We supply production equipment to metal fabricators, who weld stainless tube and sheet in small batches.
They ask us for a robotic fibre laser welding cell, with robot, welding head, fixture table and laser supply, to stand in their own light-tight room.

1. Volume is 100 cells a year. Works cost should stay below EUR 60,000 each, bought units included.
2. It welds stainless up to 2 mm thick in one pass, with a bead up to 5 mm wide.
3. The head, held upright, must reach all of a 1,300 x 850 mm area, from the table surface to 300 mm above it. The surface may be no higher than 800 mm.
4. Customers own system 28 fixtures: 28 mm holes on a 100 mm grid in 25 mm walls, on the top and all sides. Work and fixtures weigh up to 300 kg.
5. Other tools must fit the robot: ISO 9409-1-50-4-M6, payload 20 kg, centre of mass up to 100 mm ahead of the flange and 50 mm off its axis. Repeatability is ±0.1 mm.
6. A wire feeder needs four M6 holes, 60 mm apart each way, near the wrist.
7. Robot and table stand on at most 1.9 x 2.3 m. They must be craned in together and need no realignment on site. The whole cell weighs at most 1,800 kg.
8. The laser supply must roll through a 700 mm gangway. Source and cooler come out on the operator's side without dismantling the enclosure.
9. The fibre may not bend below 100 mm radius. Cables inside the arm must be replaceable without cutting them or making ends on site.
10. Sites provide 380 V three-phase, argon and air at 4 bar. Mean draw is at most 9 kW.
11. The beam is class 4. Opening the room's door must stop the laser and automatic motion, by circuits to ISO 13849-1 category 3.

**Design reasoning**

**Reaching the far corner with an upright head**

1. **Links of 770 and 805 mm.** The focal point lies 250 mm below the tool flange and 176 mm to one side. With 95 mm from flange to wrist centre, the wrist travels 345 mm above the weld. At the far corner, over work 300 mm high, shoulder and wrist centre are 1,451 mm apart. The links give 1,575 mm.

2. **The arm stands behind the table's long side.** At the short end, with the same 505 mm between waist axis and table edge, the far corner needs 1,764 mm before any height is added. That would call for a larger arm.

3. **The mounting face is 555 mm above the floor.** This puts the shoulder at 1,020 mm. The wrist is at 1,055 mm when welding on the 710 mm table, so almost all the reach is spent horizontally.

4. **One floor plate carries arm, table and controller.** Separate anchoring costs less steel, but every site would have to realign the table. The plate is 1,680 x 2,000 x 19 mm on nine levelling feet. About 1,356 kg hangs on four 1,200 kg eyes; if only two share it, each takes 678 kg. A spreader frame keeps the lifting legs upright.

**What each axis must hold**

5. **Sized for 20 kg, arm outstretched.** Estimated masses are 31 kg for the lower arm, 25 elbow, 14 forearm and 4 wrist.
   - Waist: 2,450 N m peak on about 145 kg m² of arm and load, without the servo's rotor, gives 17 rad/s², so 190°/s in about 0.2 s. A 9.5 N m servo drives through 147:1.
   - Shoulder: 9.81 x (31 x 0.39 + 25 x 0.77 + 14 x 1.17 + 4 x 1.58 + 20 x 1.77) = 877 N m, against 1,070 rated. The same servo drives through 141:1.
   - Elbow: 9.81 x (14 x 0.40 + 4 x 0.81 + 20 x 1.0) = 283 N m, against 365. A 3.2 N m servo drives through 143:1.
   - Roll and bend: 20 x 9.81 x 0.201 = 39 N m, against 45 each.
   - Twist: 20 x 9.81 x 0.05 = 10 N m, against 25. The 6 kg head, about 200 mm off the axis, asks 12.

6. **Reducers are bought.** Cycloidal units serve the three main axes, strain wave units the wrist. Their own bearings carry the links; only the bend axis has a ball bearing as well, in the opposite cheek. At peak torque the bend axis's belt puts 315 N on an input bearing good for 2,070 N.

7. **Bend and twist servos lie in the forearm, with toothed belts.** A servo set directly on a cheek would stand 96 mm outside it. The belt covers stand 21.5 mm out.

8. **Iron below, aluminium above.** Base and turret are grey iron, since no axis lifts them. Lower arm, elbow, neck and fork are A356, because the shoulder must hold up every kilogram beyond it.

**Two routes for the cables**

9. **Servo leads run inside; those of waist and shoulder come out beside their motors.** Steel tubes of 44, 30 and 27 mm bore pass through waist, elbow and roll axes. A 19 mm wrist plug and another 6 mm lead fit the last one together. Each lead ends in a finished plug, so none is cut; those from the base are turned by hand at a covered hole in the turret.

10. **Fibre, water and gas run outside.** Their sleeve is 32 mm across and cannot pass 27. Clips on the lower arm and a mast over the elbow carry it in wide loops.

**A 5 mm bead from a small spot**

11. **Two scanner mirrors swing ±0.5°.** The beam turns by twice that: 2 x 160 x tan 1° = 5.6 mm of sweep. Weaving the whole arm would ask fast reversals of the heaviest axes. Dowels locate the collimator and focus blocks on the mirror block.

12. **A 1.5 kW source is bought.** An air sheet and a drawer with a replaceable window protect the optics.

**A table that is true after welding**

13. **Top and skirts finish at 25 mm.** They are cut from 31.75 mm S355 and welded. Then they are milled, ground and drilled, so weld distortion goes into the 6.75 mm of stock. Drilling first would leave the grids out of line. With 300 kg at mid-span on one rib alone: 2,943 x 950 / 4 over 12.7 x 100² / 6 gives 33 MPa.

**A cabinet set by its rack front**

14. **524 mm wide between side panels.** The source's front is 482.6 mm; two 18 mm posts leave 488 mm. The chiller slides on bars below it. Its warm air leaves by a duct, so the cabinet does not breathe it again. The electrics are wired on a plate that slides in from behind.

15. **Stop and guard circuits have two channels.** The room's door drops both laser contactors and the arm's guard inputs. The only reset is outside the room. With the door open, the arm moves only in teach mode on the pendant's enabling switch.

**Making 100 a year**

- Arm castings: sand cast with cores, which give closed rooms for drives and leads. Die casting tools would not pay back within the cost aim.
- Duct, lid, cap and side covers: sintered PA12, without tools.
- Elbow cover: moulded ABS, with a plain two-part tool.
- Pinions and wheels: 16MnCr5, hobbed, case hardened and ground.
- Brackets, cabinet and pedestal walls: laser cut, bent where needed, welded.
- Floor, pedestal and table plates: plasma cut.
- Optical blocks: milled 6061.
- Bought: servos, reducers, belts, optics, source, chiller, controller and safety parts.

**Assembly and service**

1. Join base, waist reducer and turret; add the shoulder drive, lower arm and duct.
2. Build the elbow with its drives and screw it on.
3. Build neck, fork and wrist on the bench; tension the belts by shifting the motor plates; fit them to the roll reducer.
4. Draw in the leads, plug and tie them, then close the covers. Zero each axis with a gauge in the paired 4 mm holes.
5. Bolt the pedestal to the floor plate. Fit mast and head to the arm, set it on its round and diamond pins, then add controller and table.
6. Weld the cabinet frame; slide in source and chiller; fit door, electrics and panels; lay the sleeve.

In service, the source and chiller slide out through the door, once their hoses and leads are undone behind the rear panel, the source's screws at its front and the chiller's under the floor. The rear panel has a slot, so it comes off without unthreading the fibre.

**Check against the brief**

1. Volume: the processes suit 100 a year. Cost: not costed; it must be added up against the EUR 60,000 before release. Sand casting, tool-free covers, flat-cut steel and bought drives serve it; the elbow cover's mould is the choice to question first.
2. Bead width: the 5.6 mm sweep spans the 5 mm; that 1.5 kW melts all of it is to be tested. 2 mm penetration: to be tested.
3. Reach: met, 1,451 of 1,575 mm at the worst corner. At the near edge the wrist is 374 mm from the shoulder; the elbow's limit allows 235. Sleeve clearance is to be tested. Surface height: met, 710 mm.
4. Fixture grid: met, 28 mm holes every 100 mm in 25 mm walls, on the top and all four sides. 300 kg: met, 33 MPa in a rib and 31 MPa at a leg pad, where mild steel of their thickness yields at 225 or more.
5. Flange: met in bolt circle, pilot, dowel and outside. Its front is turned down to the standard's 63 mm over a length of 8 mm, as a tool that centres on the outside would not go over the 68 mm behind it. Payload: met on rated torque; the reducers' tilting ratings must be confirmed when ordering. Repeatability: to be tested.
6. Wire feeder: met, four M6 holes 60 mm apart each way, on the fork.
7. Footprint: met, 1.68 x 2.0 m. One lift: met. No realignment: missed, as the plate can bend to suit its nine feet: 1 mm between rows 910 mm apart can shift the head, at the area's far edge 1,430 mm ahead of the waist, by 1,430 / 910 = 1.6 mm against the table. Beams must be welded under the plate; their size is to be worked out, within the 250 kg that the mass limit leaves for them and any transformer. With all 250 kg in beams, two eyes sharing the lift would take (1,356 + 250) / 2 = 803 kg each, of 1,200. Mass: met without beams and transformer, estimated at 1,550 kg; with them the cell must be weighed, as they may use up the whole margin.
8. Gangway: met, about 616 mm with castor pedals turned outward. Removal to the front: missed; both units pass the door, but the rear panel must come off first to undo their hoses and leads. A hinged, locked hatch in it, beside the fibre gland and above the air duct, must give access instead. How it swings past the leads that hang about 120 mm behind the panel is to be worked out; whether a hand reaches every coupling is to be tested.
9. Fibre radius: to be tested through the full motion. Replaceable leads: met, as plug and lead take 19 + 6 = 25 mm of the narrowest bore's 27.
10. Air: met, the air knife is laid out for 4 bar and its valve for up to 10. Voltage: met where the 380 V feed includes a neutral, which the 230 V units need. For other sites a single-phase transformer of 10 kVA, in its own case with a breaker, is packed with the cell and wired between feed and cabinet: the units take 5 + 2 + 0.24 = 7.24 kW, and the rest is for power factor and starting currents. Argon: met; a regulator at the gas valve's argon inlet brings the site's 4 bar down, and is set so that the nozzle gets its 0.2 bar. 9 kW mean: not shown. Nameplates add up to 5 + 2 + 0.24 + 5.6 = 12.8 kVA, so the feeds must be sized for that, and the mean must be worked out from the customers' share of welding time, then tested.
11. Safety: the circuit is laid out for category 3; its common-cause failures, diagnostic coverage and component lives are to be worked out to the standard, and its function is to be tested. Two door switches, the warning lamp, the outside station and the pendant are packed with the cell and fitted in and outside the customer's room.

Weak spots:
- No ingress rating is claimed for the arm.
- Only the shoulder has stop buffers; software limits the other axes, and the waist has threads for stop blocks. Whether that guards leads and fibre well enough stays open; the risk assessment must settle it, or waist and elbow get stops.
- After a fast hit on a shoulder stop, its buffer is renewed and the arm checked. That the stops hold the loaded arm at its full 205°/s must still be worked out.
- Head, sleeve and table leave less than the bare arm's joint ranges.
- Machining the skirts needs 1,000 and 1,500 mm under the spindle, or an angle head.

The model that follows has neither the beams nor the rear hatch yet, nor the transformer, door switches, warning lamp, outside station and pendant. Its release waits for all of these and for every sum and test still open above.

design.py (build123d, millimetres) builds the pieces and their assembly, and ends with product, the parts list, where each made piece names the folder of its shop programs. Its other words: bodies: what moves as one, the first standing still; joins: how the copies of a body hold; joints: a tree, each at 0 in the pose drawn; couples: gears, screws, belts and cables; cables: drawn only; order: each copy with the way it comes from, and how far; show: about six seconds of the product at work; yearly: how many are made in a year; spec: the ratings, loads, sizes and flows of such a product; drives: what moves each axis; tools: tool points with their payload; tolerances: datums, sizes and fits that matter, by piece. Part 1 of 7:

FILE: design.py
"""Robotic fibre laser welding cell: six-axis arm, wobble head, fixture table, floor plate and laser cabinet."""

import math
from bisect import bisect
from collections import defaultdict
from dataclasses import dataclass, replace
from functools import cache
from itertools import accumulate

from build123d import *


# ---------------------------------------------------------------- skeleton
ARM_AT = (-70, 1005, 555)  # waist axis on the mounting face
SHOULDER = (150, 465)  # forward of the waist axis, above the mounting face
UPPER, FORE, HAND = 770, 805, 95  # shoulder to elbow, to wrist centre, to flange
POSE = {"J1": 0, "J2": -2, "J3": 117, "J4": 0, "J5": 65, "J6": 0}  # from the arm stretched upright
RANGES = {"J1": (-180, 180), "J2": (-105, 155), "J3": (-150, 163), "J4": (-270, 270), "J5": (-145, 145), "J6": (-360, 360)}

DRAFT = 1.5  # degrees, on all castings
LEAN = math.tan(math.radians(DRAFT))
STOCK = 2.5  # machining stock on castings
FIT = 0.04  # play of a pilot in its seat
GRIP = 0.02  # a bearing's seat is so much smaller than its ring, N7
TIGHT = 0.01  # and its ground shaft so much larger, m5
SLIP = 0.01  # a seat that the ring slides into is so much larger, H7
DOWEL_SLIP = 0.03  # a piece slides onto its dowels with so much play
DIAMOND, DIAMOND_TIGHT = (0.4, 0.65), 0.02  # half diagonals of a diamond pin's head, as shares of its diameter; interference of its p6 shank
LEAD_IN = 0.6  # chamfer at the mouth of a seat
SHEET_BREAK, PLATE_BREAK = 0.3, 0.5  # cut edges that a hand meets are broken so far, at 45 degrees
PITCH = {3: 0.5, 4: 0.7, 5: 0.8, 6: 1, 8: 1.25, 10: 1.5, 12: 1.75, 16: 2, 20: 2.5, 24: 1.5}
CLEAR = {3: 3.4, 4: 4.5, 5: 5.5, 6: 6.6, 8: 9, 10: 11, 12: 13.5, 16: 18}
CAP = {3: (5.5, 2.5), 4: (7, 3), 5: (8.5, 4), 6: (10, 5), 8: (13, 6), 10: (16, 8), 12: (18, 10), 16: (24, 14)}  # ISO 4762: head, key
SINK = {3: 6, 4: 8, 5: 9.5, 6: 11, 8: 15, 10: 18, 12: 20, 16: 30}  # counterbores
KEYS = {12: (4, 1.5), 22: (6, 2.5)}  # DIN 6885 by shaft: width, height above the shaft


@dataclass(frozen=True)
class Servo:
    """AC servo with brake and encoder. Flange face on z = 0, shaft along +z, socket on +x."""
    name: str
    frame: float
    spigot: float
    circle: float
    screw: int
    flange: float
    lengths: tuple  # stator, brake, encoder
    cap: float
    shaft: tuple  # diameter, length
    grams: tuple  # stator, rotor, brake, encoder


@dataclass(frozen=True)
class Cycloidal:
    """Cycloidal reducer. The flange seats on z = 0, the carrier's face looks along +z."""
    name: str
    ratio: float
    flange: tuple  # diameter, thickness
    case_screws: tuple  # thread, circle, count
    body: float
    back: float
    face: float
    carrier_screws: tuple
    bore: float
    grams: tuple  # case, carrier, one disc, one bearing, input

    @property
    def carrier(self):
        return self.body - 36

    @property
    def hub(self):
        return self.bore + 28


@dataclass(frozen=True)
class StrainWave:
    """Sealed strain wave unit of size 20: a crossed roller bearing carries the output, and a ball bearing on each side of the wave generator the input shaft.
    Back on z = 0, output face at z = length."""
    name: str
    ratio: float
    flange: tuple  # from, to
    length: float
    tail: float  # input shaft behind the back
    shoulder: float  # on that shaft, for the pulley or gear
    boss: float  # of the rear input bearing, behind the back
    output_screws: tuple
    grams: tuple  # circular spline, flexspline, wave generator, bearing


BIG = Servo("AC servo motor 130 frame, 200 V 2 kW, 9.5 N m, 5000 rpm, 24 V brake, 17 bit absolute encoder, oil-sealed shaft", 130, 110, 145, 8, 12, (136, 22, 28), 84, (22, 45), (6900, 2900, 1300, 300))
MID = Servo("AC servo motor 100 frame, 200 V 1 kW, 3.2 N m, 6000 rpm, 24 V brake, 17 bit absolute encoder, oil-sealed shaft", 100, 95, 115, 8, 10, (98, 30, 35), 70, (22, 32), (2800, 1150, 800, 250))
SMALL = Servo("AC servo motor 60 frame, 200 V 200 W, 0.64 N m, 6000 rpm, 24 V brake, 17 bit absolute encoder", 60, 50, 70, 5, 6, (50, 28, 18), 42, (12, 20), (700, 230, 350, 70))
ROLL = Servo("AC servo motor 60 frame, 200 V 400 W, 1.27 N m, 6000 rpm, 24 V brake, 17 bit absolute encoder, oil-sealed shaft", 60, 50, 70, 5, 6, (70, 28, 18), 42, (12, 20), (1000, 350, 350, 70))
SERVO_SHOULDER = 4  # a pinion stops on it, so far from the flange
RV1 = Cycloidal("cycloidal reducer, hollow, size 100, 36.75 to 1, 980 N m, with a lip seal at its output", 36.75, (250, 18), (10, 228, 8), 205, 12, 62, (12, 140, 8), 56, (5600, 7400, 1900, 700, 1100))
RV2 = Cycloidal("cycloidal reducer, size 110, 141 to 1, 1078 N m, with a lip seal at its output", 141, (244, 22), (10, 223, 12), 200, 32, 58, (12, 108, 8), 0, (5000, 7000, 1800, 650, 400))
RV3 = Cycloidal("cycloidal reducer, hollow, size 40, 59 to 1, 420 N m, with a lip seal at its output", 59, (181, 14), (8, 164, 8), 146, 12, 50, (10, 84, 8), 40, (2600, 2800, 750, 350, 600))
WAVE4 = "strain wave reducer, hollow unit 32, 50 to 1, 76 N m, bore 31, with a lip seal at its output"
WAVE4_RATIO, WAVE4_RING, WAVE4_RING_BACK, WAVE4_HUB, WAVE4_LENGTH, WAVE4_BORE, WAVE4_INPUT = 50, 142, 6, 100, 36, 31, 46
WAVE4_RING_SCREWS, WAVE4_HUB_SCREWS, WAVE4_INPUT_SCREWS = (5, 131, 12), (5, 86, 6), (3, 39, 4)
WAVE_UNIT = "strain wave reducer, sealed high-torque unit 20 with its input shaft on two ball bearings 6802 and a lip seal"
WAVE5 = StrainWave(WAVE_UNIT + ", 100 to 1, 52 N m", 100, (0, 8), 33.5, 13.5, 1, 0, (5, 35, 6), (545, 240, 95, 45))
WAVE6 = StrainWave(WAVE_UNIT + ", 50 to 1, 33 N m", 50, (16, 26), 34, 31, 12, 11, (4, 44, 8), (545, 240, 100, 45))
INPUT_BEARING, INPUT_SEAL = (15, 24, 5), (15, 21, 3)  # at peak torque the belt puts 315 N on the rear bearing, the mitre gear 255 N; it bears 2070 N
WAVE_FLANGE, WAVE_BODY, WAVE_OUTPUT, WAVE_SCREWS = 90, 72, 58, (3, 81, 8)
SHAFT = SMALL.shaft[0]  # all shafts of the wrist
BELT_PITCH, BELT_WIDTH, PULLEY_TEETH, PULLEY_WIDTH = 3, 9, 32, 12.5  # HTD 3M
BELT_LENGTH = {"J5": 600, "J6": 420}
MITRE_MODULE, MITRE_TEETH, MITRE_FACE, MITRE_BACK = 1.5, 22, 7, 32
GEARS = {"J1": (2, 96, 24), "J3": (1.5, 68, 28), "J4": (1, 54, 30)}  # module, wheel, pinion
OFFSET = {axis: module * (wheel + pinion) / 2 for axis, (module, wheel, pinion) in GEARS.items()}
BACKLASH = 0.08  # a module, on each wheel
GEAR_WIDTH = {"J1": 18, "J3": 15, "J4": 10}
GEAR_PILOT = 3  # depth of a wheel's recess on its input shaft
PINIONS = {"J1": (22, 36, 23, 20), "J3": (22, 36, 12, 16), "J4": (12, 24, 9, 10)}  # bore, hub, hub length, width
END_WASHER = (6.6, 28, 3)  # holds the waist's pinion, which hangs
TUBES = {"J1": (50, 44, 14, 126), "J3": (35, 30, 12, 102), "J4": (30, 27, 10, 68)}  # cable tubes: outside, bore, pressed length, free length
TUBE_SEALS = {"J1": (50, 72, 8), "J3": (35, 52, 7), "J4": (30, 40, 7)}
OUTPUT_SEAL = (7.5, 6)  # height and width of the lip seal that comes in the reducers of J1 to J4, outside the main bearing

# ---------------------------------------------------------------- base: x forward, z up
FOOT, FOOT_HIGH, FOOT_HOLES = 320, 26, 276
BASE_R, BASE_HIGH = 136, 208
BASE_BACK, BASE_BOX, BASE_BOX_HIGH = -190, 210, 194
BASE_DECK = (154, 178)  # seats of the carrier's screws and of the carrier
WINDOW, WINDOW_Z = (150, 110), 105  # for the connector plate
CONNECTOR_PLATE = (190, 150, 3.04)
SOCKETS = {"Harness socket": ((-40, -15), 35), "Signal socket": ((40, -15), 27)}  # place and shell: neither plug fits the other's socket
FOOT_DOWEL, FOOT_DOWELS = (12, 28), [(0, -140), (0, 140)]  # a round dowel and a diamond pin locate the arm on its pedestal
STOP_RING = (8, 176, range(-120, 121, 15))  # thread, height and angles of the holes for the blocks that limit the waist
BOND_THREAD = (6, 138)  # thread and height of the hole in the drum's front, for the user's bonding strap
BATTERY_AT = (0, 35)

# ---------------------------------------------------------------- turret: x forward, y up, z toward the lower arm
TURRET_LOW, TURRET_R = 212, 142
J1_SEAT = BASE_DECK[1] + RV1.face
J1_DECK = (280, 294)
J1_MOTOR_Y = 302
WALL_Z, J2_SEAT, J2_MOTOR_Z = 50, 20, -34
LIMIT_SCREWS = (5, 260, (78, 86, 94, 102, 258, 266))  # in the wall's rim, for blocks that limit the shoulder
WALL_ROWS = [(y, x0, x1, -100, out, (3, 6), 0) for y, x0, x1, out in [  # height, rear, front, how far it swells toward the servos
    (226, -96, 112, 46), (262, -104, 186, 51), (305, -88, 236, 52), (360, -45, 270, 48), (415, -8, 286, 34), (603, 12, 288, 14)]]
BRIDGE, BRIDGE_Z = [(72, 303, 35), (30, 301, 32)], 202
BRIDGE_WAY = [(62, 306, 18), (34, 305, 17)]
HAND_HOLE, HAND_HOLE_AT, HAND_HOLE_SLANT = (64, 56), (-60, 346, 5), 38  # in the turret's back, looking at the mouth of the J1 tube: the harness is turned there by hand
HAND_COVER, HAND_COVER_SCREWS = (96, 78, 3.04), (82, 56)
DUCT, DUCT_Z, LID_Z = [(*SHOULDER, 72), (40, 312, 46), (72, 314, 46)], 236, 246
DUCT_SCREWS = [(93, 302), (9, 298), (52, 281)]
LID_SCREWS = [(150, 529), (211, 446), (158, 367), (86, 279), (3, 320), (50, 412)]
BUFFER_Z, BUFFER, BUFFER_SEAT = 140, (28, 30, 14), 3  # the arm meets it 3 degrees past its forward limit; 6 mm of it stand over its screw's head
REAR_BUFFER, REAR_BUFFER_SEAT, REAR_BUFFER_SCREWS = (50, 36, 37), 8, [(-14, 0), (14, 0)]
REAR_STOP, REAR_BUFFER_ON = RANGES["J2"][0] - 0.5, (132, 97)  # along the flank of the arm's lug, and z
REAR_LUG = (-11, 55), (312, 377), 116

# ---------------------------------------------------------------- lower arm: x toward the elbow, y backward, z outward
ARM_MID, ARM_WALL = 165, 9  # parting
ARM_ROWS = [(x, y0, y1, z0, z1, (outer, 4.5), ARM_MID) for x, y0, y1, z0, z1, outer in [
    (0, -104, 100, 112, 193, 4.5), (70, -98, 96, 116, 195, 4.5), (150, -86, 84, 120, 198, 4.5), (270, -76, 76, 124, 202, 4.5), (420, -72, 76, 127, 214, 4.5),
    (540, -72, 82, 126, 226, 4.2), (630, -78, 90, 120, 231, 3.8), (700, -88, 93, 110, 230, 3.3), (770, -86, 86, 110, 222, 3)]]
STOP_LUG = [(160, 0, 16), (100, 0, 30)], 82  # outline, and how far in it reaches
HUB_R, HUB_Z = 115, (54, 198)
J2_FACE, J2_HEADS, J2_OPENING = J2_SEAT + RV2.face, 100, 138
HARD_WASHER, ELBOW_WASHER = (13, 24, 2.5), (10.5, 20, 2)  # spread the preloads on aluminium: 50 kN of an M12 to 162 MPa, 35 kN of an M10 to 160 MPa
TOP_R, TOP_Z = 99, (92, 232)
J3_SEAT = 74
J3_FACE, J3_HEADS, J3_OPENING = J3_SEAT + RV3.face, 142, 108
ARM_CAP, ARM_CAP_SCREWS, ARM_CAP_HIGH = 128, (4, 116, 4), 6
TIES = [(225, -32, 199), (540, 24, 225)]  # bosses for the bundle's clips
SPARE_TIES = [(91, -14, 198), (171, -25, 199), (681, -25, 230)]  # tapped, for the user's hoses

# ---------------------------------------------------------------- elbow: x along the forearm, y up, z toward the lower arm
ELBOW_RIGHT = [(0, -28, 121, 50, 104), (30, -25, 117, 42, 101), (55, -15, 107, 25, 96), (72, -3, 93, 6, 90)]  # z; x and radius of the rear and the front
ELBOW_LEFT = [(0, -28, 121, 50, 104), (-50, -28, 118, 50, 101), (-95, -28, 112, 44, 93), (-130, -29, 99, 32, 80), (-153, -32, 78, 14, 62), (-165, -34, 50, -6, 42)]
ELBOW_WALL, ELBOW_Z = 8, 89
COVER_SLANT, COVER_Z, COVER_WALL = 25, -96, 3
COVER_SCREWS = [(100, 0), (59, 73), (-30, 106), (-131, 64), (-131, -64), (-30, -106), (59, -73)]
J3_MOTOR_Z, J3_DECK = 28, 40
NOSE_X, NOSE_R, NOSE_PILOT = 170, 86, 160
NOSE_SCREWS = (6, 148, (50, 100, 150, 210, 260, 310))
SERVICE_PORT, SERVICE_BOSS, SERVICE_THREAD = (137, -24, -99), 22, 10  # beside the nose, for an air line of the user's; plugged
MAST_X, MAST_Y, MAST_Z, MAST_SHEET, MAST_RADIUS = 12, 124, 16, 7.94, 12
MAST_WIDE, MAST_HIGH, MAST_FOOT, GUIDE = 28, 148, (60, 52), (200, 90)
MAST_SCREWS = [(-18, 36), (18, 36)]
J4_BACK, J4_FLOOR, J4_SEAT, J4_FRONT, J4_R = 167, 177, 197, 199, 84
J4_RELIEF = 0.3  # the J4 housing bears on its back, under its screws, and its shoulder stands so far off the nose's rim

# ---------------------------------------------------------------- forearm and wrist, in the elbow's coordinates
NECK_X, NECK_R, NECK_END, NECK_SCREWS, NECK_PILOT = J4_SEAT + WAVE4_LENGTH, 79, 430, (6, 76, 6), 56
FORK = [(FORE, 0, 61), (505, 36, 30), (505, -36, 30)]
FORK_Z, FORK_GAP, FORK_ROOT, GAUGE_SLANT = 59, 47, 698, -8
FORK_ROWS = [(420, -53, 53, -53, 53, 2, 0), (432, -53, 53, -53, 53, 2, 0), (460, -57, 57, -54, 54, 2.4, 0), (495, -62, 62, -55, 55, 3.2, 0), (540, -60, 60, -54, 54, 4, 0)]
FORK_PAD, FORK_PAD_Y = (500, 600, 84), 68  # from, to, width: carries a wire feeder or valves
MOTOR_X = {axis: FORE - (length - PULLEY_TEETH * BELT_PITCH) / 2 for axis, length in BELT_LENGTH.items()}
MOTOR_Z, MOTOR_PLATE, PLATE_SCREWS, BELT_SLACK = 55.5, (76, 98, 6.35), (52, 84), 2
PULLEY_Z, SIDE_Z, SIDE_WALL = 63, 80.5, 2.4  # the pulleys run 2.6 clear of the covers
SIDE_SCREWS = [(x, side * y) for x, y in ((494, 46), (706, 52), (FORE + 33, 41)) for side in (1, -1)]
J5_SEAT = 54
CHEEK_BEARING, SHAFT_BEARING = (60, 78, 10), (12, 28, 8)
WRIST_R, WRIST_Z, WRIST_NOSE, WRIST_ROUND, WRIST_BORE, WRIST_FLOOR = 46, 45, 60, 36, 45, -23.5
FLUTE_R, FLUTE_FLOOR, FLUTE_END = 28, 32, 11  # the hollow round the wrist body's back: its radius, that of its floor, and the x at which it runs out
TRUNNION_SCREWS = (3, 52.5, 6)
SEAL_RING = 10
FLANGE_D, FLANGE_CIRCLE, FLANGE_PILOT = 68, 50, 31.5  # bolt circle, pilot, dowel and front as ISO 9409-1-50-4-M6
FLANGE_FRONT = (63, 8)  # diameter and length of the turned-down front


# ---------------------------------------------------------------- places and plain forms
X, Y, Z = Vector(1, 0, 0), Vector(0, 1, 0), Vector(0, 0, 1)
UP = (Align.CENTER, Align.CENTER, Align.MIN)
FLIP = Rot(180, 0, 0)


def at(origin, z=Z, x=None):
    """A place whose z axis points along z."""
    z = Vector(z).normalized()
    return Location(Plane(Vector(origin), x_dir=x if x is not None else Y if abs(z.X) > 0.99 else X - z * z.X, z_dir=z))


def polar(r, degrees):
    return r * math.cos(math.radians(degrees)), r * math.sin(math.radians(degrees))


def circle_of(screws, place=Pos(), start=None):
    """The places of a bolt circle (thread, diameter, count or angles), half a step off the x axis."""
    _, circle, count = screws
    angles = count if isinstance(count, tuple) else [(180 / count if start is None else start) + k * 360 / count for k in range(count)]
    return [place * Pos(*polar(circle / 2, angle)) for angle in angles]


def corners_of(width, height, place=Pos()):
    return [place * Pos(a * width / 2, b * height / 2) for a, b in ((1, 1), (-1, 1), (-1, -1), (1, -1))]


def spots(points, place=Pos()):
    return [place * Pos(*point) for point in points]


def raised(places, height):
    return [place * Pos(0, 0, height) for place in places]


def block(x, y, z):
    return Solid.make_box(x[1] - x[0], y[1] - y[0], z[1] - z[0], Plane((x[0], y[0], z[0])))


def rod(d, z0, z1, place=Pos()):
    return place * Solid.make_cylinder(d / 2, z1 - z0, Plane((0, 0, z0)))


def turned(profile):
    """A body of revolution about z; a third number rounds that corner."""
    with BuildPart() as part:
        with BuildSketch(Plane.XZ) as outline:
            Polygon(*[point[:2] for point in profile], align=None)
            for r, z, radius in (point for point in profile if len(point) > 2):
                fillet(outline.vertices().sort_by_distance((r, z, 0))[0], radius)
        revolve(axis=Axis.Z)
    return part.part.solid()


def ring(inside, outside, z0, z1):
    return turned([(inside / 2, z0), (outside / 2, z0), (outside / 2, z1), (inside / 2, z1)])


def hull(circles, z=0.0, inset=0.0):
    """The outline round circles (x, y, r) that are listed counter-clockwise."""
    normals = [math.atan2(b[1] - a[1], b[0] - a[0]) - math.acos((a[2] - b[2]) / math.dist(a[:2], b[:2])) for a, b in zip(circles, circles[1:] + circles[:1])]
    on = lambda c, angle: Vector(c[0] + (c[2] - inset) * math.cos(angle), c[1] + (c[2] - inset) * math.sin(angle), z)
    edges = []
    for k, c in enumerate(circles):
        before, after = normals[k - 1], normals[k]
        edges.append(Edge.make_three_point_arc(on(c, before), on(c, before + (after - before) % math.tau / 2), on(c, after)))
        edges.append(Edge.make_line(on(c, after), on(circles[(k + 1) % len(circles)], after)))
    return Wire(edges)


def oblong(x, y, r):
    """The four corner circles of a rounded rectangle."""
    return [(x[1] - r, y[1] - r, r), (x[0] + r, y[1] - r, r), (x[0] + r, y[0] + r, r), (x[1] - r, y[0] + r, r)]


def prism(circles, z0, z1, inset=0.0):
    return Solid.extrude(Face(hull(circles, z0, inset)), (0, 0, z1 - z0))


def drafted(circles, z0, z1, parting=0.0, inset=0.0, round_top=0, round_bottom=0):
    """A prism that leans in on both sides of the parting."""
    levels = sorted({z0, z1} | ({parting} if z0 < parting < z1 else set()))
    solid = Solid.make_loft([hull(circles, z, inset + LEAN * abs(z - parting)) for z in levels], ruled=True)
    for radius, end in ((round_top, -1), (round_bottom, 0)):
        if radius:
            solid = solid.fillet(radius, solid.faces().sort_by(Axis.Z)[end].edges())
    return solid


def roof(place, reach):
    """All that lies beyond the drafted stock of a face which stands upright in the mould. The place's x axis is the pull."""
    ridge = STOCK / 2 + reach * LEAN
    outline = [(-400, 0, ridge - 400 * LEAN), (0, 0, ridge), (400, 0, ridge - 400 * LEAN), (400, 0, 200), (-400, 0, 200)]
    return place * Pos(0, -400) * Solid.extrude(Face(Wire.make_polygon(outline)), (0, 800, 0))


# ---------------------------------------------------------------- holes
@dataclass
class Holes:
    """Like holes. Each place lies on the finished face, its z axis pointing out; the tool starts lead above it.
    kind: drill, pin (blind, with the drill's point), ream, tap (blind), tap through, spot (flat bottom) or seat (milled, with a lead-in unless plain)."""
    what: str
    kind: str
    d: float
    depth: float
    places: list
    lead: float = 0.0
    cored: float = 0.0  # the hole that is there before
    plain: bool = False
    bored: bool = False  # finished with a boring head
    mouth: float = 0.0  # chamfer of a drilled hole

    def cutter(self):
        r, top = self.d / 2, self.lead
        if self.kind == "tap":
            core, end = (self.d - PITCH[self.d]) / 2, -self.depth - 3 * PITCH[self.d]
            return turned([(0, top), (r, top), (r, -self.depth), (core, -self.depth), (core, end), (0, end - core * math.tan(math.radians(20)))])
        if self.kind == "seat" and not self.plain:
            mouth = [(r + LEAD_IN, top)] if top else []
            return turned([(0, top), *mouth, (r + LEAD_IN, 0), (r, -LEAD_IN), (r, -self.depth), (0, -self.depth)])
        if self.kind == "pin":
            return turned([(0, top), (r, top), (r, -self.depth), (0, -self.depth - 0.3 * self.d)])
        if self.mouth:
            return turned([(0, 0), (r + self.mouth, 0), (r, -self.mouth), (r, -self.depth), (0, -self.depth)])
        return rod(self.d, -self.depth, top)


def cutters(holes):
    return [place * tool for group in holes for tool in [group.cutter()] for place in group.places]


def machine(holes):
    """Cuts the holes from the part that is being built."""
    add(cutters(holes), mode=Mode.SUBTRACT, clean=False)


def sunk(what, d, places, depth, sink):
    """Counterbored screw holes."""
    return [Holes(f"counterbores for {what}", "spot", SINK[d], sink, places), Holes(what, "drill", CLEAR[d], depth, places)]


def female(d, places, depth, pitch=None):
    """The tapped holes of a bought piece."""
    return [{"male": False, "d": d, "pitch": pitch or PITCH[d], "from": list(p.position), "to": list((p * Pos(0, 0, -depth)).position)} for p in places]


def male(d, pitch, z0, z1):
    return [{"male": True, "d": d, "pitch": pitch, "from": [0, 0, z0], "to": [0, 0, z1]}]


def drum_radius(z):
    """Of the base."""
    return BASE_R - (z - 10) * LEAN


# Across each joint two holes line up at zero, and only then take the two pins of the setting gauge
ZERO_PIN, ZERO_DEPTH = 4, 3.5
ZERO_MARKS = {"Base": [((drum_radius(200), 0, 200), X)], "Turret": [((TURRET_R, 220, 0), X), ((SHOULDER[0], 601, 38), Y)],
              "Lower arm": [((HUB_R - (ARM_MID - 64) * LEAN, 0, 64), X), ((UPPER, TOP_R - 2, 98), Y)], "Elbow housing": [((0, TOP_R - 1, 82), Y)],
              "J4 housing": [((0, J4_R, 188), Y)], "Neck": [((0, NECK_R, 210), Y)], "Fork": [((FORE, FORK[0][2] - 53 * LEAN, 53), Y)], "Wrist body": [((0, WRIST_R, 35), Y)],
              "Seal ring": [((0, WAVE_FLANGE / 2, SEAL_RING / 2), Y)], "Tool flange": [((0, FLANGE_D / 2, HAND - FLANGE_FRONT[1] - 3.5), Y)]}
RIM_HOLES = {piece: [Holes("zero holes", "pin", ZERO_PIN, ZERO_DEPTH, [at(*mark) for mark in marks], lead=2)] for piece, marks in ZERO_MARKS.items()}
RIM_HOLES["Base"].append(Holes("stop block screws", "tap", STOP_RING[0], 12, [Rot(0, 0, angle) * at((drum_radius(STOP_RING[1]), 0, STOP_RING[1]), X) for angle in STOP_RING[2]], lead=1))
RIM_HOLES["Base"].append(Holes("bonding screw", "tap", BOND_THREAD[0], 6, [at((drum_radius(BOND_THREAD[1]), 0, BOND_THREAD[1]), X)], lead=1))
RIM_HOLES["Turret"].append(Holes("stop dog screws", "tap", STOP_RING[0], 8, [Rot(0, angle, 0) * at((TURRET_R, 226, 0), X) for angle in (-12, 12)], lead=1))


# ---------------------------------------------------------------- sheet metal
def k_factor(t, r):
    return 0.38 if r <= t else 0.43


def allowance(t, angle=90, r=None):
    """Flat length of a bend; its inside radius is one thickness unless given."""
    r = r or t
    return math.radians(abs(angle)) * (r + k_factor(t, r) * t)


def setback(t, angle=90, r=None):
    """From the outside corner of a bend to its middle in the flat."""
    return ((r or t) + t) * math.tan(math.radians(abs(angle)) / 2) - allowance(t, angle, r) / 2


def folded(flat, t, bends, r=None):
    """The flat, bent up by each (from, to, angle) in turn; what lies to the right of the line is the flange."""
    solid, centre = Solid.extrude(flat.face(), (0, 0, t)), (r or t) + t
    for start, end, angle in bends:
        start, end, half = Vector(start), Vector(end), allowance(t, angle, r) / 2
        length, place = (end - start).length, at(start, Z, (end - start).normalized())
        beyond = lambda y: place * block((-0.01, length + 0.01), (-2000, y), (-2000, 2000))
        flange = (solid & beyond(-half)).solid()
        hinge = place * Pos(0, half, centre) * Rot(-angle, 0, 0) * Pos(0, half, -centre) * place.inverse()
        edge = place * Face(Wire.make_polygon([(0, half, 0), (length, half, 0), (length, half, t), (0, half, t)]))
        arc = Solid.revolve(edge, angle, Axis((place * Pos(0, half, centre)).position, start - end))
        solid = solid.cut(beyond(half)).fuse(arc, hinge * flange).solid()
    return solid


# ---------------------------------------------------------------- lofted bodies
def section(x, y0, y1, z0, z1, n, mid, slope, side):
    """The outline across X at x: y0 to y1 wide at height mid, z0 to z1 high. n: 2 an ellipse, 3 full, 6 nearly square; (above, below) if they differ. Both halves lean in from mid by slope, the draft."""
    y, half, edges = (y0 + y1) / 2, (y1 - y0) / 2, []
    for high, power in zip((z1 - mid, z0 - mid), n if isinstance(n, tuple) else (n, n)):
        if abs(high) < 1e-6:
            edges.append(Edge.make_line((x, y1, mid), (x, y0, mid)))
            continue
        lean = min(slope * abs(high), 0.6 * half)
        turns = [k * math.pi / 400 for k in range(401)]
        rise = [abs(math.sin(t)) ** (2 / power) if 0 < k < 400 else 0 for k, t in enumerate(turns)]
        fine = [Vector(x, y + (half - lean * r) * math.copysign(abs(math.cos(t)) ** (2 / power), math.cos(t)), mid + high * r) for t, r in zip(turns, rise)]
        run = [0, *accumulate((b - a).length for a, b in zip(fine, fine[1:]))]
        spots = [(bisect(run, s := run[-1] * k / 12) - 1, s) for k in range(1, 12)]
        points = [fine[0], *(fine[i] + (fine[i + 1] - fine[i]) * ((s - run[i]) / (run[i + 1] - run[i])) for i, s in spots), fine[-1]]
        ways = [Vector(0, -lean, way * high).normalized() * (run[-1] / 12) for way in (1, -1)]
        edges.append(Edge.make_spline(points, ways, parameters=list(range(13)), scale=False))
    return Wire([edges[side < 0], Edge.make_line((x, y0, mid), (x, y1, mid))] if side else edges)


def rounded(s, depth, how):
    """Rows that close the end s over depth: a "dome", a barrel about "y" or "z" (which narrows at its tip, for draft), or "flat" with an edge of that radius."""
    x, y0, y1, z0, z1, n, mid = s
    y, out = (y0 + y1) / 2, []
    for f in (0.12, 0.2, 0.3, 0.4, 0.5, 0.6, 0.7, 0.8, 0.87, 0.93, 0.97, 0.99, 1):
        fy, fz = {"dome": (f, f), "y": (1, f), "z": (f, 1 - (1 - f) ** 4 * 1.3), "flat": (1, 1)}[how]
        edge = abs(depth) * (1 - f) * (how == "flat")
        out.append((x + depth * (1 - math.sqrt(1 - f * f)), y + (y0 - y) * fy + edge, y + (y1 - y) * fy - edge, mid + (z0 - mid) * fz + edge, mid + (z1 - mid) * fz - edge, n, mid))
    return out


def even(rows):
    """Rows at even steps, on curves that pass through the given ones and never overshoot them: a loft through uneven sections bulges."""
    flat = [(*r[:5], *(r[5] if isinstance(r[5], tuple) else (r[5], r[5])), r[6]) for r in rows]
    steps = [math.hypot(b[0] - a[0], max(abs(v - u) for u, v in zip(a[1:5], b[1:5]))) for a, b in zip(flat, flat[1:])]
    rates = [[(v - u) / h for u, v in zip(a, b)] for a, b, h in zip(flat, flat[1:], steps)]
    slopes = [rates[0], *([2 * p * q / (p + q) if p * q > 0 else 0 for p, q in zip(a, b)] for a, b in zip(rates, rates[1:])), rates[-1]]
    out, count = [], min(max(round(sum(steps) / 15), 20), 40)
    for i in range(count):
        s, k = i * sum(steps) / (count - 1), 0
        while k < len(steps) - 1 and s > steps[k]:
            s, k = s - steps[k], k + 1
        t, h = s / steps[k], steps[k]
        r = [(1 + 2 * t) * (1 - t) ** 2 * a + t * (1 - t) ** 2 * h * p + t * t * (3 - 2 * t) * b + t * t * (t - 1) * h * q for a, b, p, q in zip(flat[k], flat[k + 1], slopes[k], slopes[k + 1])]
        out.append((*r[:5], (r[5], r[6]), r[7]))
    return out


def laid(rows, wall, start, end, past):
    rows = [(*r[:5], r[5] if len(r) > 5 else 2.5, r[6] if len(r) > 6 else (r[3] + r[4]) / 2) for r in rows]
    if wall:
        slope = lambda k, i: (rows[min(k + 1, len(rows) - 1)][i] - rows[max(k - 1, 0)][i]) / (rows[min(k + 1, len(rows) - 1)][0] - rows[max(k - 1, 0)][0])
        rows = [(r[0], *(r[i] + wall * math.hypot(1, slope(k, i)) * (1 if i % 2 else -1) for i in range(1, 5)), *r[5:]) for k, r in enumerate(rows)]
    for way, how in ((1, start), (-1, end)):
        first, rest = (rows[0], rows[1:]) if way > 0 else (rows[-1], rows[-2::-1])
        first = (first[0] + way * (wall if how else -past * bool(wall)), *first[1:])
        rows = ((rounded(first, way * max(how[0] - wall, 1), how[1]) if how else [first]) + rest)[::way]
    return even(rows)


def body(rows, wall=0.0, start=None, end=None, side=0, past=1.0, draft=1.5, at=Plane.XY):
    """A smooth solid along X through rows (x, y0, y1, z0, z1, n, mid); n and mid may be left off; mid = z0 (a flat bottom) is for solid bodies with square or dome ends only.
    start, end: (depth, "dome", "y", "z" or "flat") closes that end inside the first or last x, round or with an edge radius, and the next row lies further in than depth; None cuts it square and leaves it open.
    With wall: the room inside, which runs past an open end. side: 1 or -1 gives only what lies above or below mid; a room then reaches 1 past it, so that a half shell is the one less the other. at: where X, Y and Z lie."""
    rows = [(*r[:6], r[6] - side * bool(wall)) for r in laid(rows, wall, start, end, past)]
    near = [(rows[max(k - 1, 0)], rows[min(k + 1, len(rows) - 1)]) for k in range(len(rows))]
    steep = [min(math.hypot(1, max(abs(b[1] - a[1]), abs(b[2] - a[2])) / (b[0] - a[0])), 4) for a, b in near]
    return Solid.make_loft([at * section(*r, math.tan(math.radians(draft)) * s, side) for r, s in zip(rows, steep)])


# ================================================================ the arm's castings
# ---------------------------------------------------------------- base
BASE_REAR = at((BASE_BACK, 0, WINDOW_Z), -X, -Y)
PLATE_HOLES = corners_of(CONNECTOR_PLATE[0] - 18, CONNECTOR_PLATE[1] - 18)
BASE_HOLES = [
    Holes("carrier pilot", "seat", RV1.carrier + FIT, 4, [Pos(0, 0, BASE_DECK[1] + 4)], cored=60),
    Holes("seal seat", "seat", TUBE_SEALS["J1"][1], TUBE_SEALS["J1"][2] + 1, [Pos(0, 0, BASE_DECK[1])], cored=60),
    Holes("seats of the foot's screws", "spot", SINK[16], 0, corners_of(FOOT_HOLES, FOOT_HOLES, Pos(0, 0, FOOT_HIGH - 2)), lead=3),
    Holes("foot holes", "drill", CLEAR[16], FOOT_HIGH - 2, corners_of(FOOT_HOLES, FOOT_HOLES, Pos(0, 0, FOOT_HIGH - 2))),
    Holes("dowel holes", "ream", FOOT_DOWEL[0] + DOWEL_SLIP, FOOT_DOWEL[1] / 2 + 2, spots(FOOT_DOWELS, FLIP)),
    Holes("seats of the carrier's screws", "spot", SINK[12], 0, circle_of(RV1.carrier_screws, at((0, 0, BASE_DECK[0]), -Z)), lead=3),
    Holes("carrier screws", "drill", CLEAR[12], BASE_DECK[1] - BASE_DECK[0], circle_of(RV1.carrier_screws, Pos(0, 0, BASE_DECK[1]))),
    Holes("connector plate screws", "tap", 5, 10, [BASE_REAR * p for p in PLATE_HOLES]),
    Holes("jacking threads", "tap through", 8, BASE_DECK[1] - BASE_DECK[0] + 2, circle_of((8, RV1.carrier_screws[1], 2), Pos(0, 0, BASE_DECK[1]))),  # push the carrier off its pilot
    Holes("tooling holes", "drill", 8, FOOT_HIGH, corners_of(FOOT_HOLES - 76, FOOT_HOLES + 14, Pos(0, 0, FOOT_HIGH)))]


@cache
def base_form():
    top = BASE_HIGH + STOCK
    drum = turned([(0, 10), (BASE_R, 10), (BASE_R - 200 * LEAN, top), (0, top)])
    box = drafted(oblong((BASE_BACK - 0.7 - BASE_BOX_HIGH * LEAN, -20), (-BASE_BOX / 2 - 4, BASE_BOX / 2 + 4), 16), -STOCK, BASE_BOX_HIGH, -STOCK, round_top=8)
    with BuildPart() as form:
        add(drafted(oblong((-FOOT / 2, FOOT / 2), (-FOOT / 2, FOOT / 2), 22), -STOCK, FOOT_HIGH, -STOCK, round_top=3))
        add([drum, box])
    return form.part


@cache
def base_core():
    under, over = BASE_DECK[0] - 2, BASE_DECK[1] + 4
    with BuildPart() as core:
        add(turned([(0, -40), (106, -40), (108, -STOCK), (108, 18, 4), (123, 30, 8), (119, under, 12), (29, under), (28, over + 2), (108, over + 2, 4), (108, BASE_HIGH + STOCK), (107, BASE_HIGH + 35), (0, BASE_HIGH + 35)]))
        add(drafted(oblong((BASE_BACK + 16, -60), (-80, 80), 12), 20, 146, 20, round_top=8))
        add(drafted(oblong((BASE_BACK + 20, -128), (-76, 76), 12), 130, BASE_BOX_HIGH - 12, 130, round_top=8))
        add(prism(oblong((-WINDOW[0] / 2, WINDOW[0] / 2), (-WINDOW[1] / 2, WINDOW[1] / 2), 14), -45, 20).moved(BASE_REAR))
    return core.part


def make_base():
    form, core = base_form(), base_core()
    with BuildPart() as base:
        add(form)
        add(core, mode=Mode.SUBTRACT)
        split(bisect_by=Plane.XY)
        split(bisect_by=Plane.XY.offset(BASE_HIGH), keep=Keep.BOTTOM)
        split(bisect_by=Plane(BASE_REAR), keep=Keep.BOTTOM)
        add(rod(RV1.body + 4, BASE_DECK[1] + 4, BASE_HIGH), mode=Mode.SUBTRACT)  # clears the reducer's case
        machine(BASE_HOLES + RIM_HOLES["Base"])
    return base.part


# ---------------------------------------------------------------- turret
UPRIGHT = at((0, 0, 0), Y, X)
J1_REDUCER = at((0, J1_SEAT, 0), -Y, -Z)
J1_MOTOR = at((0, J1_MOTOR_Y, -OFFSET["J1"]), -Y, -Z)
J2_REDUCER = Pos(*SHOULDER, J2_SEAT)
J2_MOTOR = at((*SHOULDER, J2_MOTOR_Z), Z, -Y)
BUFFER_AT = at((BRIDGE[0][0] + BRIDGE[0][2] - 11, BRIDGE[0][1] + 5, BUFFER_Z), X, Y)
(LUG_TIP, _, LUG_TIP_R), (LUG_ROOT, _, LUG_ROOT_R) = STOP_LUG[0]
LUG_TAPER = math.asin((LUG_ROOT_R - LUG_TIP_R) / (LUG_TIP - LUG_ROOT))
LUG_FLANK = Pos(*SHOULDER) * Rot(0, 0, 90 - REAR_STOP - math.degrees(LUG_TAPER)) * Pos(0, LUG_TIP * math.sin(LUG_TAPER) + LUG_TIP_R)  # as it meets the buffer
REAR_BUFFER_AT = LUG_FLANK * at((REAR_BUFFER_ON[0], REAR_BUFFER[2], REAR_BUFFER_ON[1]), -Y, X)
REAR_SEAT, REAR_SEAT_LOW = (REAR_BUFFER_ON[0] - 50, REAR_BUFFER_ON[0] + 50), REAR_BUFFER[1] / 2 + 1  # the milled seat: along the flank, and how far it goes under the buffer's middle
REAR_BUFFER_HOLES = Holes("rear buffer screws", "tap", 5, 10, spots(REAR_BUFFER_SCREWS, REAR_BUFFER_AT))
HAND_PAD = Pos(*HAND_HOLE_AT[:2]) * Rot(0, 0, 90 - HAND_HOLE_SLANT)  # y points out of the hole
HAND_FACE = HAND_PAD * at((0, 0, HAND_HOLE_AT[2]), Y, X)
HAND_COVER_HOLES = Holes("cover screws", "tap", 5, 9, corners_of(*HAND_COVER_SCREWS, HAND_FACE))
LEAD_HOLES, LEAD_BUSH = [at((x, 320, -48), -Z) for x in (100, 138)], (16, 30, 35, 10)  # slit bush: bore, hole, flange, length; the motors' plugs pass the hole
GREASE_PORTS = {  # in and out
    "J1": [at((x, 293.2, z), Y) for x, z in ((-58, 66), (-79, -57))],
    "J2": [Pos(*SHOULDER) * at((*polar(85, angle), J2_MOTOR_Z), -Z) for angle in (-15, 90)],
    "J3": [at((4, y, J3_MOTOR_Z), -Z) for y in (-40, 40)],
    "J4": [at((side * (J4_R - 3), 0, 184), side * X) for side in (1, -1)],
    "J6": [at((5, side * (FLUTE_FLOOR - 0.2), 0), side * Y) for side in (-1, 1)]}
LEDGE_ROWS = [(-20, 66, 302, 50, 244), (-154, 62, 298, 20, 252), (-188, 60, 297, 44, 292)]  # z; half width and height of its top and of its keel


def motor_screws(servo, place):
    """Where a servo's screws enter what it stands on."""
    return circle_of((servo.screw, servo.circle, 4), place * FLIP)


TURRET_HOLES = [
    Holes("J1 flange recess", "seat", RV1.flange[0] + 2, J1_SEAT - TURRET_LOW, [at((0, TURRET_LOW, 0), -Y)], cored=190),
    Holes("J1 case pilot", "seat", RV1.body + FIT, J1_DECK[0] - J1_SEAT, [J1_REDUCER], cored=36),
    Holes("J1 tube seat", "seat", TUBES["J1"][0], J1_DECK[1] - J1_DECK[0] + 2, [at((0, J1_DECK[0], 0), -Y)], cored=36, plain=True, bored=True),
    Holes("J1 case screws", "tap", 10, 20, circle_of(RV1.case_screws, J1_REDUCER)),
    Holes("J1 motor pilot", "seat", BIG.spigot + FIT, 5, [J1_MOTOR * FLIP], plain=True),
    Holes("J1 pinion room", "seat", 58, 48, [J1_MOTOR * FLIP], plain=True),
    Holes("room for the pinion's end screw", "spot", END_WASHER[1] + 2, 57, [J1_MOTOR * FLIP]),
    Holes("J1 motor screws", "tap", 8, 15, motor_screws(BIG, J1_MOTOR)),
    Holes("J2 flange recess", "seat", RV2.flange[0] + 2, WALL_Z - J2_SEAT, [Pos(*SHOULDER, WALL_Z)], cored=190),
    Holes("J2 case pilot", "seat", RV2.body + FIT, RV2.back + 3, [J2_REDUCER], cored=100),
    Holes("J2 case screws", "tap", 10, 16, circle_of(RV2.case_screws, J2_REDUCER)),
    Holes("limit block screws", "tap", LIMIT_SCREWS[0], 8, circle_of(LIMIT_SCREWS, Pos(*SHOULDER, WALL_Z))),
    Holes("J2 motor pilot", "seat", BIG.spigot + FIT, 20, [J2_MOTOR * FLIP], cored=100),
    Holes("J2 motor screws", "tap through", 8, 19, motor_screws(BIG, J2_MOTOR)),
    Holes("duct screws", "tap", 6, 12, spots(DUCT_SCREWS, Pos(0, 0, BRIDGE_Z))),
    Holes("seats of the lead bushes", "spot", LEAD_BUSH[2] + 1, 0, LEAD_HOLES, lead=6),
    Holes("motor leads", "spot", LEAD_BUSH[1], 14, LEAD_HOLES),
    Holes("buffer seat", "spot", 42, 0, [BUFFER_AT], lead=10),
    Holes("buffer screw", "tap", 5, 8, [BUFFER_AT]),
    Holes("J2 grease ports", "tap through", 6, 19, GREASE_PORTS["J2"]),
    Holes("J1 grease ports", "tap through", 6, 16, GREASE_PORTS["J1"])]


def at_hand_hole(wide, high, y, r):
    """A drafted block about the hole's axis, between two distances y from its face."""
    return HAND_PAD * drafted(oblong((-wide / 2, wide / 2), y, r + 3), HAND_HOLE_AT[2] - high / 2, HAND_HOLE_AT[2] + high / 2, round_top=r, round_bottom=r)


@cache
def turret_form():
    drum = UPRIGHT * turned([(0, 200), (TURRET_R, 200), (TURRET_R, 268, 14), (108, 291, 30), (0, 300)])
    wall = body(WALL_ROWS, end=(138, "z"), at=Plane((0, 0, 0), x_dir=Y, z_dir=-Z)).split(Plane.XY.offset(WALL_Z), Keep.BOTTOM)
    boss = Pos(*SHOULDER) * turned([(0, 10), (124, 10), (124, -4, 10), (96, J2_MOTOR_Z - STOCK), (0, J2_MOTOR_Z - STOCK)])
    ledge = Solid.make_loft([hull([(wide, top, 8), (-wide, top, 8), (-keel, low, 8), (keel, low, 8)], z) for z, wide, top, keel, low in LEDGE_ROWS], ruled=True)
    with BuildPart() as form:
        add([drum, wall])
        add([boss, ledge])
        add(drafted(BRIDGE, 10, BRIDGE_Z + STOCK))
        add(drafted(oblong(*REAR_LUG[:2], 8), 10, REAR_LUG[2], round_top=3))
        add(at_hand_hole(HAND_COVER[0] + 8, HAND_COVER[1] + 6, (-34, STOCK + 1), 3))
        add(roof(at((0, TURRET_LOW, 0), -Y, Z), TURRET_R), mode=Mode.SUBTRACT)
    return form.part


@cache
def turret_core():
    with BuildPart() as core:
        add(UPRIGHT * turned([(0, 170), (121, 170), (121, J1_SEAT - STOCK), (98, J1_SEAT - STOCK), (98, J1_DECK[0] - STOCK), (21, J1_DECK[0] - STOCK), (21, 300), (0, 300)]))
        add(drafted([(-22, 309, 15), (160, 316, 22), (60, 326, 14)], -38, 8))
        add(drafted([(-14, 309, 15), (66, 309, 15)], 0, 42))
        add(drafted([(-18, 313, 18), (58, 315, 20), (6, 338, 22)], -26, 30))  # head room over the tube, where the plugs turn
        add(at_hand_hole(*HAND_HOLE, (-66, 36), 6) - block((-200, 100), (200, J1_DECK[1] + 2), (-100, 100)))
        add(prism(BRIDGE_WAY, 0, BRIDGE_Z + 10))
    return core.part


@cache
def shoulder_core():
    floor = J2_SEAT - RV2.back - 3 + STOCK
    return Pos(*SHOULDER) * turned([(0, -70), (50, -70), (52, floor), (96, floor), (97, J2_SEAT + STOCK), (119, J2_SEAT + STOCK), (119, WALL_Z), (117, WALL_Z + 35), (0, WALL_Z + 35)])


LEDGE, J2_BOSS = (-OFFSET["J1"] - 80, -OFFSET["J1"] + 66), 204  # z of the face under the waist servo; diameter of that under the shoulder servo


def make_turret():
    form, cores = turret_form(), [turret_core(), shoulder_core()]
    with BuildPart() as turret:
        add(form)
        add(cores, mode=Mode.SUBTRACT)
        split(bisect_by=Plane(at((0, TURRET_LOW, 0), Y)))
        split(bisect_by=Plane.XY.offset(BRIDGE_Z), keep=Keep.BOTTOM)
        add(rod(J2_BOSS, J2_MOTOR_Z - 20, J2_MOTOR_Z, Pos(*SHOULDER)), mode=Mode.SUBTRACT)
        add(block((-100, 260), (J1_MOTOR_Y, 380), LEDGE), mode=Mode.SUBTRACT)
        add(HAND_FACE * block((-60, 60), (-50, 50), (0, 2 * STOCK)), mode=Mode.SUBTRACT)
        add(LUG_FLANK * block(REAR_SEAT, (REAR_BUFFER[2] - 19, REAR_BUFFER[2]), (REAR_BUFFER_ON[1] - REAR_SEAT_LOW, REAR_LUG[2] + 1)), mode=Mode.SUBTRACT)
        machine([*TURRET_HOLES, REAR_BUFFER_HOLES, HAND_COVER_HOLES, *RIM_HOLES["Turret"]])
    return turret.part


# ---------------------------------------------------------------- lower arm
ARM_TIES = [Pos(x, y, z + 4) for x, y, z in TIES]
JACK_RECESS, GATE_FLAT = (15, 5), (2.5 - HUB_R, ARM_MID - 14)
ARM_JACKS = [(face, top + 2, circle_of((8, g.carrier_screws[1], 2), Pos(x, 0, top + 2), 0)) for g, x, face, top in ((RV2, 0, J2_FACE, J2_HEADS), (RV3, UPPER, J3_FACE, J3_HEADS))]

ARM_HOLES = [
    Holes("J2 carrier pilot", "seat", RV2.carrier + FIT, 5, [at((0, 0, J2_FACE - 5), -Z)], cored=56),
    Holes("J2 carrier screws", "drill", CLEAR[12], J2_HEADS - J2_FACE, circle_of(RV2.carrier_screws, at((0, 0, J2_FACE), -Z))),
    Holes("seats of the J2 washers", "spot", HARD_WASHER[1] + 1, 0, circle_of(RV2.carrier_screws, Pos(0, 0, J2_HEADS)), lead=3),
    Holes("J3 carrier pilot", "seat", RV3.carrier + FIT, 4, [at((UPPER, 0, J3_FACE - 4), -Z)], cored=40),
    Holes("seal seat", "seat", TUBE_SEALS["J3"][1], TUBE_SEALS["J3"][2] + 1, [at((UPPER, 0, J3_FACE), -Z)], cored=40),
    Holes("J3 carrier screws", "drill", CLEAR[10], J3_HEADS - J3_FACE, circle_of(RV3.carrier_screws, at((UPPER, 0, J3_FACE), -Z))),
    Holes("seats of the J3 washers", "spot", ELBOW_WASHER[1] + 1, 0, circle_of(RV3.carrier_screws, Pos(UPPER, 0, J3_HEADS)), lead=3),
    Holes("cap screws", "tap", 4, 9, circle_of(ARM_CAP_SCREWS, Pos(UPPER, 0, TOP_Z[1]))),
    Holes("clip seats", "spot", 28, 0, ARM_TIES, lead=3),
    Holes("clip screws", "tap", 5, 8.5, ARM_TIES),
    Holes("spare tie holes", "tap", 6, 8, spots(SPARE_TIES), lead=2),
    *(Holes("jacking threads", "tap through", 8, top - face - JACK_RECESS[1], places) for face, top, places in ARM_JACKS)]


@cache
def arm_form():
    low, top = HUB_Z[0] - STOCK, TOP_Z[0] - STOCK
    hub = turned([(0, low), (HUB_R - (ARM_MID - low) * LEAN, low), (HUB_R, ARM_MID), (HUB_R - 1, HUB_Z[1], 20), (0, HUB_Z[1])])
    crown = Pos(UPPER, 0) * turned([(0, top), (TOP_R - 2, top), (TOP_R, ARM_MID), (TOP_R - 1, 204, 60), (ARM_CAP / 2, TOP_Z[1] + STOCK), (0, TOP_Z[1] + STOCK)])
    with BuildPart() as form:
        add(body(ARM_ROWS))
        add([hub, crown])
        add(drafted(STOP_LUG[0], STOP_LUG[1], 128, 128, round_bottom=8))
        add([place * turned([(0, -14), (16, -14), (12, 2), (0, 2)]) for place in ARM_TIES])
    return form.part


@cache
def arm_core():
    room = body(ARM_ROWS, ARM_WALL)
    webs = [rod(2 * TOP_R + 8, 0, J3_HEADS + 2.5, Pos(UPPER, 0)), rod(ARM_CAP + 8, TOP_Z[1] - 17, 300, Pos(UPPER, 0)), *[rod(24, -18, 0, place) for place in ARM_TIES]]
    pilot2, pilot3 = J2_FACE - 5 - 2, J3_FACE - 4 - 2
    with BuildPart() as core:
        add(room)
        add(webs, mode=Mode.SUBTRACT)
        add(turned([(0, 20), (102, 20), (104, HUB_Z[0]), (103, pilot2), (29, pilot2), (30, J2_HEADS + 2), (102, J2_HEADS + 2, 10), (105, ARM_MID), (103, HUB_Z[1] - 10, 14),
                    (J2_OPENING / 2, HUB_Z[1] - 10), (J2_OPENING / 2, HUB_Z[1] + 1), (J2_OPENING / 2 - 2, HUB_Z[1] + 35), (0, HUB_Z[1] + 35)]))
        add(Pos(UPPER, 0) * turned([(0, 60), (88, 60), (90.5, TOP_Z[0] - 4), (90.5, 101), (77, 105), (76, pilot3), (21, pilot3), (22, J3_HEADS + 2), (88, J3_HEADS + 2, 8), (88, 198, 30),
                                    (66, TOP_Z[1] - 16), (J3_OPENING / 2, TOP_Z[1] - 16), (J3_OPENING / 2, TOP_Z[1] + 4), (J3_OPENING / 2 - 2, TOP_Z[1] + 35), (0, TOP_Z[1] + 35)]))
        add([Pos(place.position.X, 0, face) * turned([(0, -10), (JACK_RECESS[0] / 2 + 0.5, -10), (JACK_RECESS[0] / 2, JACK_RECESS[1]), (0, JACK_RECESS[1])]) for face, _, places in ARM_JACKS for place in places])
        add([place * turned([(0, -16), (7, -16), (9, 0), (0, 0)]) for place in spots(SPARE_TIES)], mode=Mode.SUBTRACT)
    return core.part


def make_lower_arm():
    form, core = arm_form(), arm_core()
    with BuildPart() as arm:
        add(form)
        add(core, mode=Mode.SUBTRACT)
        add([rod(2 * HUB_R + 6, 0, HUB_Z[0]), rod(2 * TOP_R + 6, 0, TOP_Z[0], Pos(UPPER, 0)), rod(ARM_CAP + 10, TOP_Z[1], 300, Pos(UPPER, 0))], mode=Mode.SUBTRACT)
        add([rod(RV2.body + 3, 0, J2_FACE - 5), rod(RV3.body + 3, 0, J3_FACE - 4, Pos(UPPER, 0))], mode=Mode.SUBTRACT)  # clear the reducers' cases
        add(block((-2 * HUB_R, GATE_FLAT[0]), (-40, 40), (GATE_FLAT[1], HUB_Z[1])), mode=Mode.SUBTRACT)  # where the gate was
        machine(ARM_HOLES + RIM_HOLES["Lower arm"])
    return arm.part


# ---------------------------------------------------------------- elbow
ALONG = at((0, 0, 0), X, -Z)  # z along the forearm, x toward the J4 servo
SEAM = Pos(0, 0, COVER_Z) * Rot(0, COVER_SLANT, 0) * FLIP
J3_REDUCER = at((0, 0, J3_SEAT), Z, -X)
J3_MOTOR = at((-OFFSET["J3"], 0, J3_MOTOR_Z), Z, Y)
MAST = at((MAST_X, MAST_Y, MAST_Z), Y, X)
MOTOR_FACE = oblong((-OFFSET["J3"] - 53, 22), (-53, 53), 12)
SERVICE_AT = at(SERVICE_PORT, X)
ELBOW_HOLES = [
    Holes("J3 flange recess", "seat", RV3.flange[0] + 1, ELBOW_Z - J3_SEAT, [Pos(0, 0, ELBOW_Z)], cored=136),
    Holes("J3 case pilot", "seat", RV3.body + FIT, J3_SEAT - J3_DECK, [J3_REDUCER], cored=24),
    Holes("J3 tube seat", "seat", TUBES["J3"][0], J3_DECK - J3_MOTOR_Z + 1, [Pos(0, 0, J3_DECK)], cored=24, plain=True, bored=True),
    Holes("J3 case screws", "tap", 8, 19, circle_of(RV3.case_screws, J3_REDUCER)),
    Holes("J3 motor pilot", "seat", MID.spigot + FIT, 4, [J3_MOTOR * FLIP], plain=True),
    Holes("J3 pinion room", "spot", 48, 34, [J3_MOTOR * FLIP]),
    Holes("J4 housing pilot", "seat", NOSE_PILOT + 0.2, NOSE_X - J4_BACK, [ALONG * Pos(0, 0, NOSE_X)], cored=110),
    Holes("J4 housing screws", "tap", 6, 12, circle_of(NOSE_SCREWS, ALONG * Pos(0, 0, J4_BACK))),
    Holes("mast screws", "tap", 6, 10, spots(MAST_SCREWS, MAST)),
    Holes("face of the service port", "spot", SERVICE_BOSS + 3, 0, [SERVICE_AT], lead=STOCK + 2),
    Holes("service port", "tap through", SERVICE_THREAD, 28, [SERVICE_AT]),
    Holes("cover screws", "tap", 4, 8, spots(COVER_SCREWS, SEAM)),
    Holes("J3 grease ports", "tap through", 6, J3_DECK - J3_MOTOR_Z, GREASE_PORTS["J3"]),
    *(Holes("J3 motor screws", kind, 8, J3_DECK - J3_MOTOR_Z, [p for p in motor_screws(MID, J3_MOTOR) if (p.position.X + OFFSET["J3"]) * side > 0]) for kind, side in (("tap", -1), ("tap through", 1)))]


def elbow_half(levels, inset=0.0):
    last = len(levels) - 1
    return Solid.make_loft([hull([(x1, 0, r1), (x2, 0, r2)], z - math.copysign(inset, z) * k / last, inset) for k, (z, x1, r1, x2, r2) in enumerate(levels)])


@cache
def elbow_form():
    nose = ALONG * turned([(0, 40), (100, 40), (NOSE_R, NOSE_X - 16, 80), (NOSE_R, NOSE_X + 10), (0, NOSE_X + 10)])
    collar = turned([(0, 20), (TOP_R + 1, 20), (TOP_R - 1, ELBOW_Z + STOCK), (0, ELBOW_Z + STOCK)])
    pad = drafted(oblong((MAST_X - 36, MAST_X + 36), (92, MAST_Y + STOCK + 1), 6), MAST_Z - MAST_FOOT[1] - 4, MAST_Z + 6, round_top=3, round_bottom=3)
    x, y, z = SERVICE_PORT
    boss = ALONG * prism([(-z, y, SERVICE_BOSS / 2), (60, y, SERVICE_BOSS / 2 + 6)], x - 36, x + 10) - roof(at((x, 0, 0), X, Z), SERVICE_BOSS - z)
    with BuildPart() as form:
        add([elbow_half(ELBOW_RIGHT), elbow_half(ELBOW_LEFT)])
        split(bisect_by=Plane(SEAM * Pos(0, 0, STOCK)), keep=Keep.BOTTOM)
        add([nose, collar])
        add([pad, boss])
        add(roof(at((NOSE_X, 0, 0), X, Z), NOSE_R), mode=Mode.SUBTRACT)
    return form.part


NOSE_WAY = [(0, 0, 58), (66, -24, 8), (66, 24, 8)]
ELBOW_OPENING = [(-36, 0, 95), (24, 0, 60)]


@cache
def elbow_core():
    floor = J3_MOTOR_Z - STOCK
    keep = [*[rod(15, -16, 1, SEAM * Pos(*point)) for point in COVER_SCREWS], block((MAST_X - 30, MAST_X + 30), (104, 130), (-34, 0)), rod(400, -7, 200, SEAM), block((-300, 300), (-300, 300), (floor, 300))]
    with BuildPart() as core:
        add([elbow_half(ELBOW_RIGHT, ELBOW_WALL), elbow_half(ELBOW_LEFT, ELBOW_WALL)])
        add(keep, mode=Mode.SUBTRACT)
        add([drafted(ELBOW_OPENING, -170, -10, -10, inset=-1), prism(MOTOR_FACE, -110, 0, inset=-1.5)])
        add(ALONG * prism(NOSE_WAY, 80, NOSE_X + 40))
        add(turned([(0, 10), (14, 10), (14, J3_DECK + STOCK), (69, J3_DECK + STOCK), (70, J3_SEAT + STOCK), (87, J3_SEAT + STOCK), (87, ELBOW_Z + STOCK), (85, ELBOW_Z + 35), (0, ELBOW_Z + 35)]))
    return core.part


def make_elbow_housing():
    form, core = elbow_form(), elbow_core()
    with BuildPart() as elbow:
        add(form)
        add(core, mode=Mode.SUBTRACT)
        split(bisect_by=Plane(SEAM), keep=Keep.BOTTOM)
        split(bisect_by=Plane.XY.offset(ELBOW_Z), keep=Keep.BOTTOM)
        split(bisect_by=Plane.YZ.offset(NOSE_X), keep=Keep.BOTTOM)
        split(bisect_by=Plane(MAST), keep=Keep.BOTTOM)
        add(prism(MOTOR_FACE, 10, J3_MOTOR_Z), mode=Mode.SUBTRACT)
        machine(ELBOW_HOLES + RIM_HOLES["Elbow housing"])
    return elbow.part


COVER_SEAT, SCALLOP = 3, 4.6  # under the screws' heads; radius of their recesses
GATE_LAND = (-163, -160), (-4, 4), (0, 2.2)


def scallops(r, z0):
    """Each opens outward, and widens away from the seam."""
    outward = lambda x, y: (Vector(x, y) + Vector(x + 28, y).normalized() * 30)
    return [drafted([(x, y, r + 3), (outward(x, y).X, outward(x, y).Y, r + 9)], z0, 3 / LEAN, 3 / LEAN) for x, y in COVER_SCREWS]


@cache
def elbow_cover_form():
    """The cover's outside, standing on its seam."""
    with BuildPart() as form:
        add(SEAM.inverse() * elbow_half(ELBOW_LEFT))
        split(bisect_by=Plane.XY)
        add(scallops(SCALLOP, COVER_SEAT), mode=Mode.SUBTRACT)
        add(block(*GATE_LAND))
    return form.part


@cache
def elbow_cover_room():
    with BuildPart() as room:
        add(SEAM.inverse() * elbow_half(ELBOW_LEFT, COVER_WALL))
        split(bisect_by=Plane.XY)
        add(scallops(SCALLOP + 2.4, -1), mode=Mode.SUBTRACT)
        add([rod(CLEAR[4], 0, COVER_SEAT, place) for place in spots(COVER_SCREWS)])
    return room.part


def make_elbow_cover():
    form, room = elbow_cover_form(), elbow_cover_room()
    with BuildPart() as cover:
        add(form)
        add(room, mode=Mode.SUBTRACT)
    return cover.part


# ---------------------------------------------------------------- forearm
NECK_FLANGE, NECK_WEB = 10, 10
SEAL_PLATE, SEAL_PLATE_PRESS = (110, 4), 0.06  # shuts the J4 grease room toward the forearm
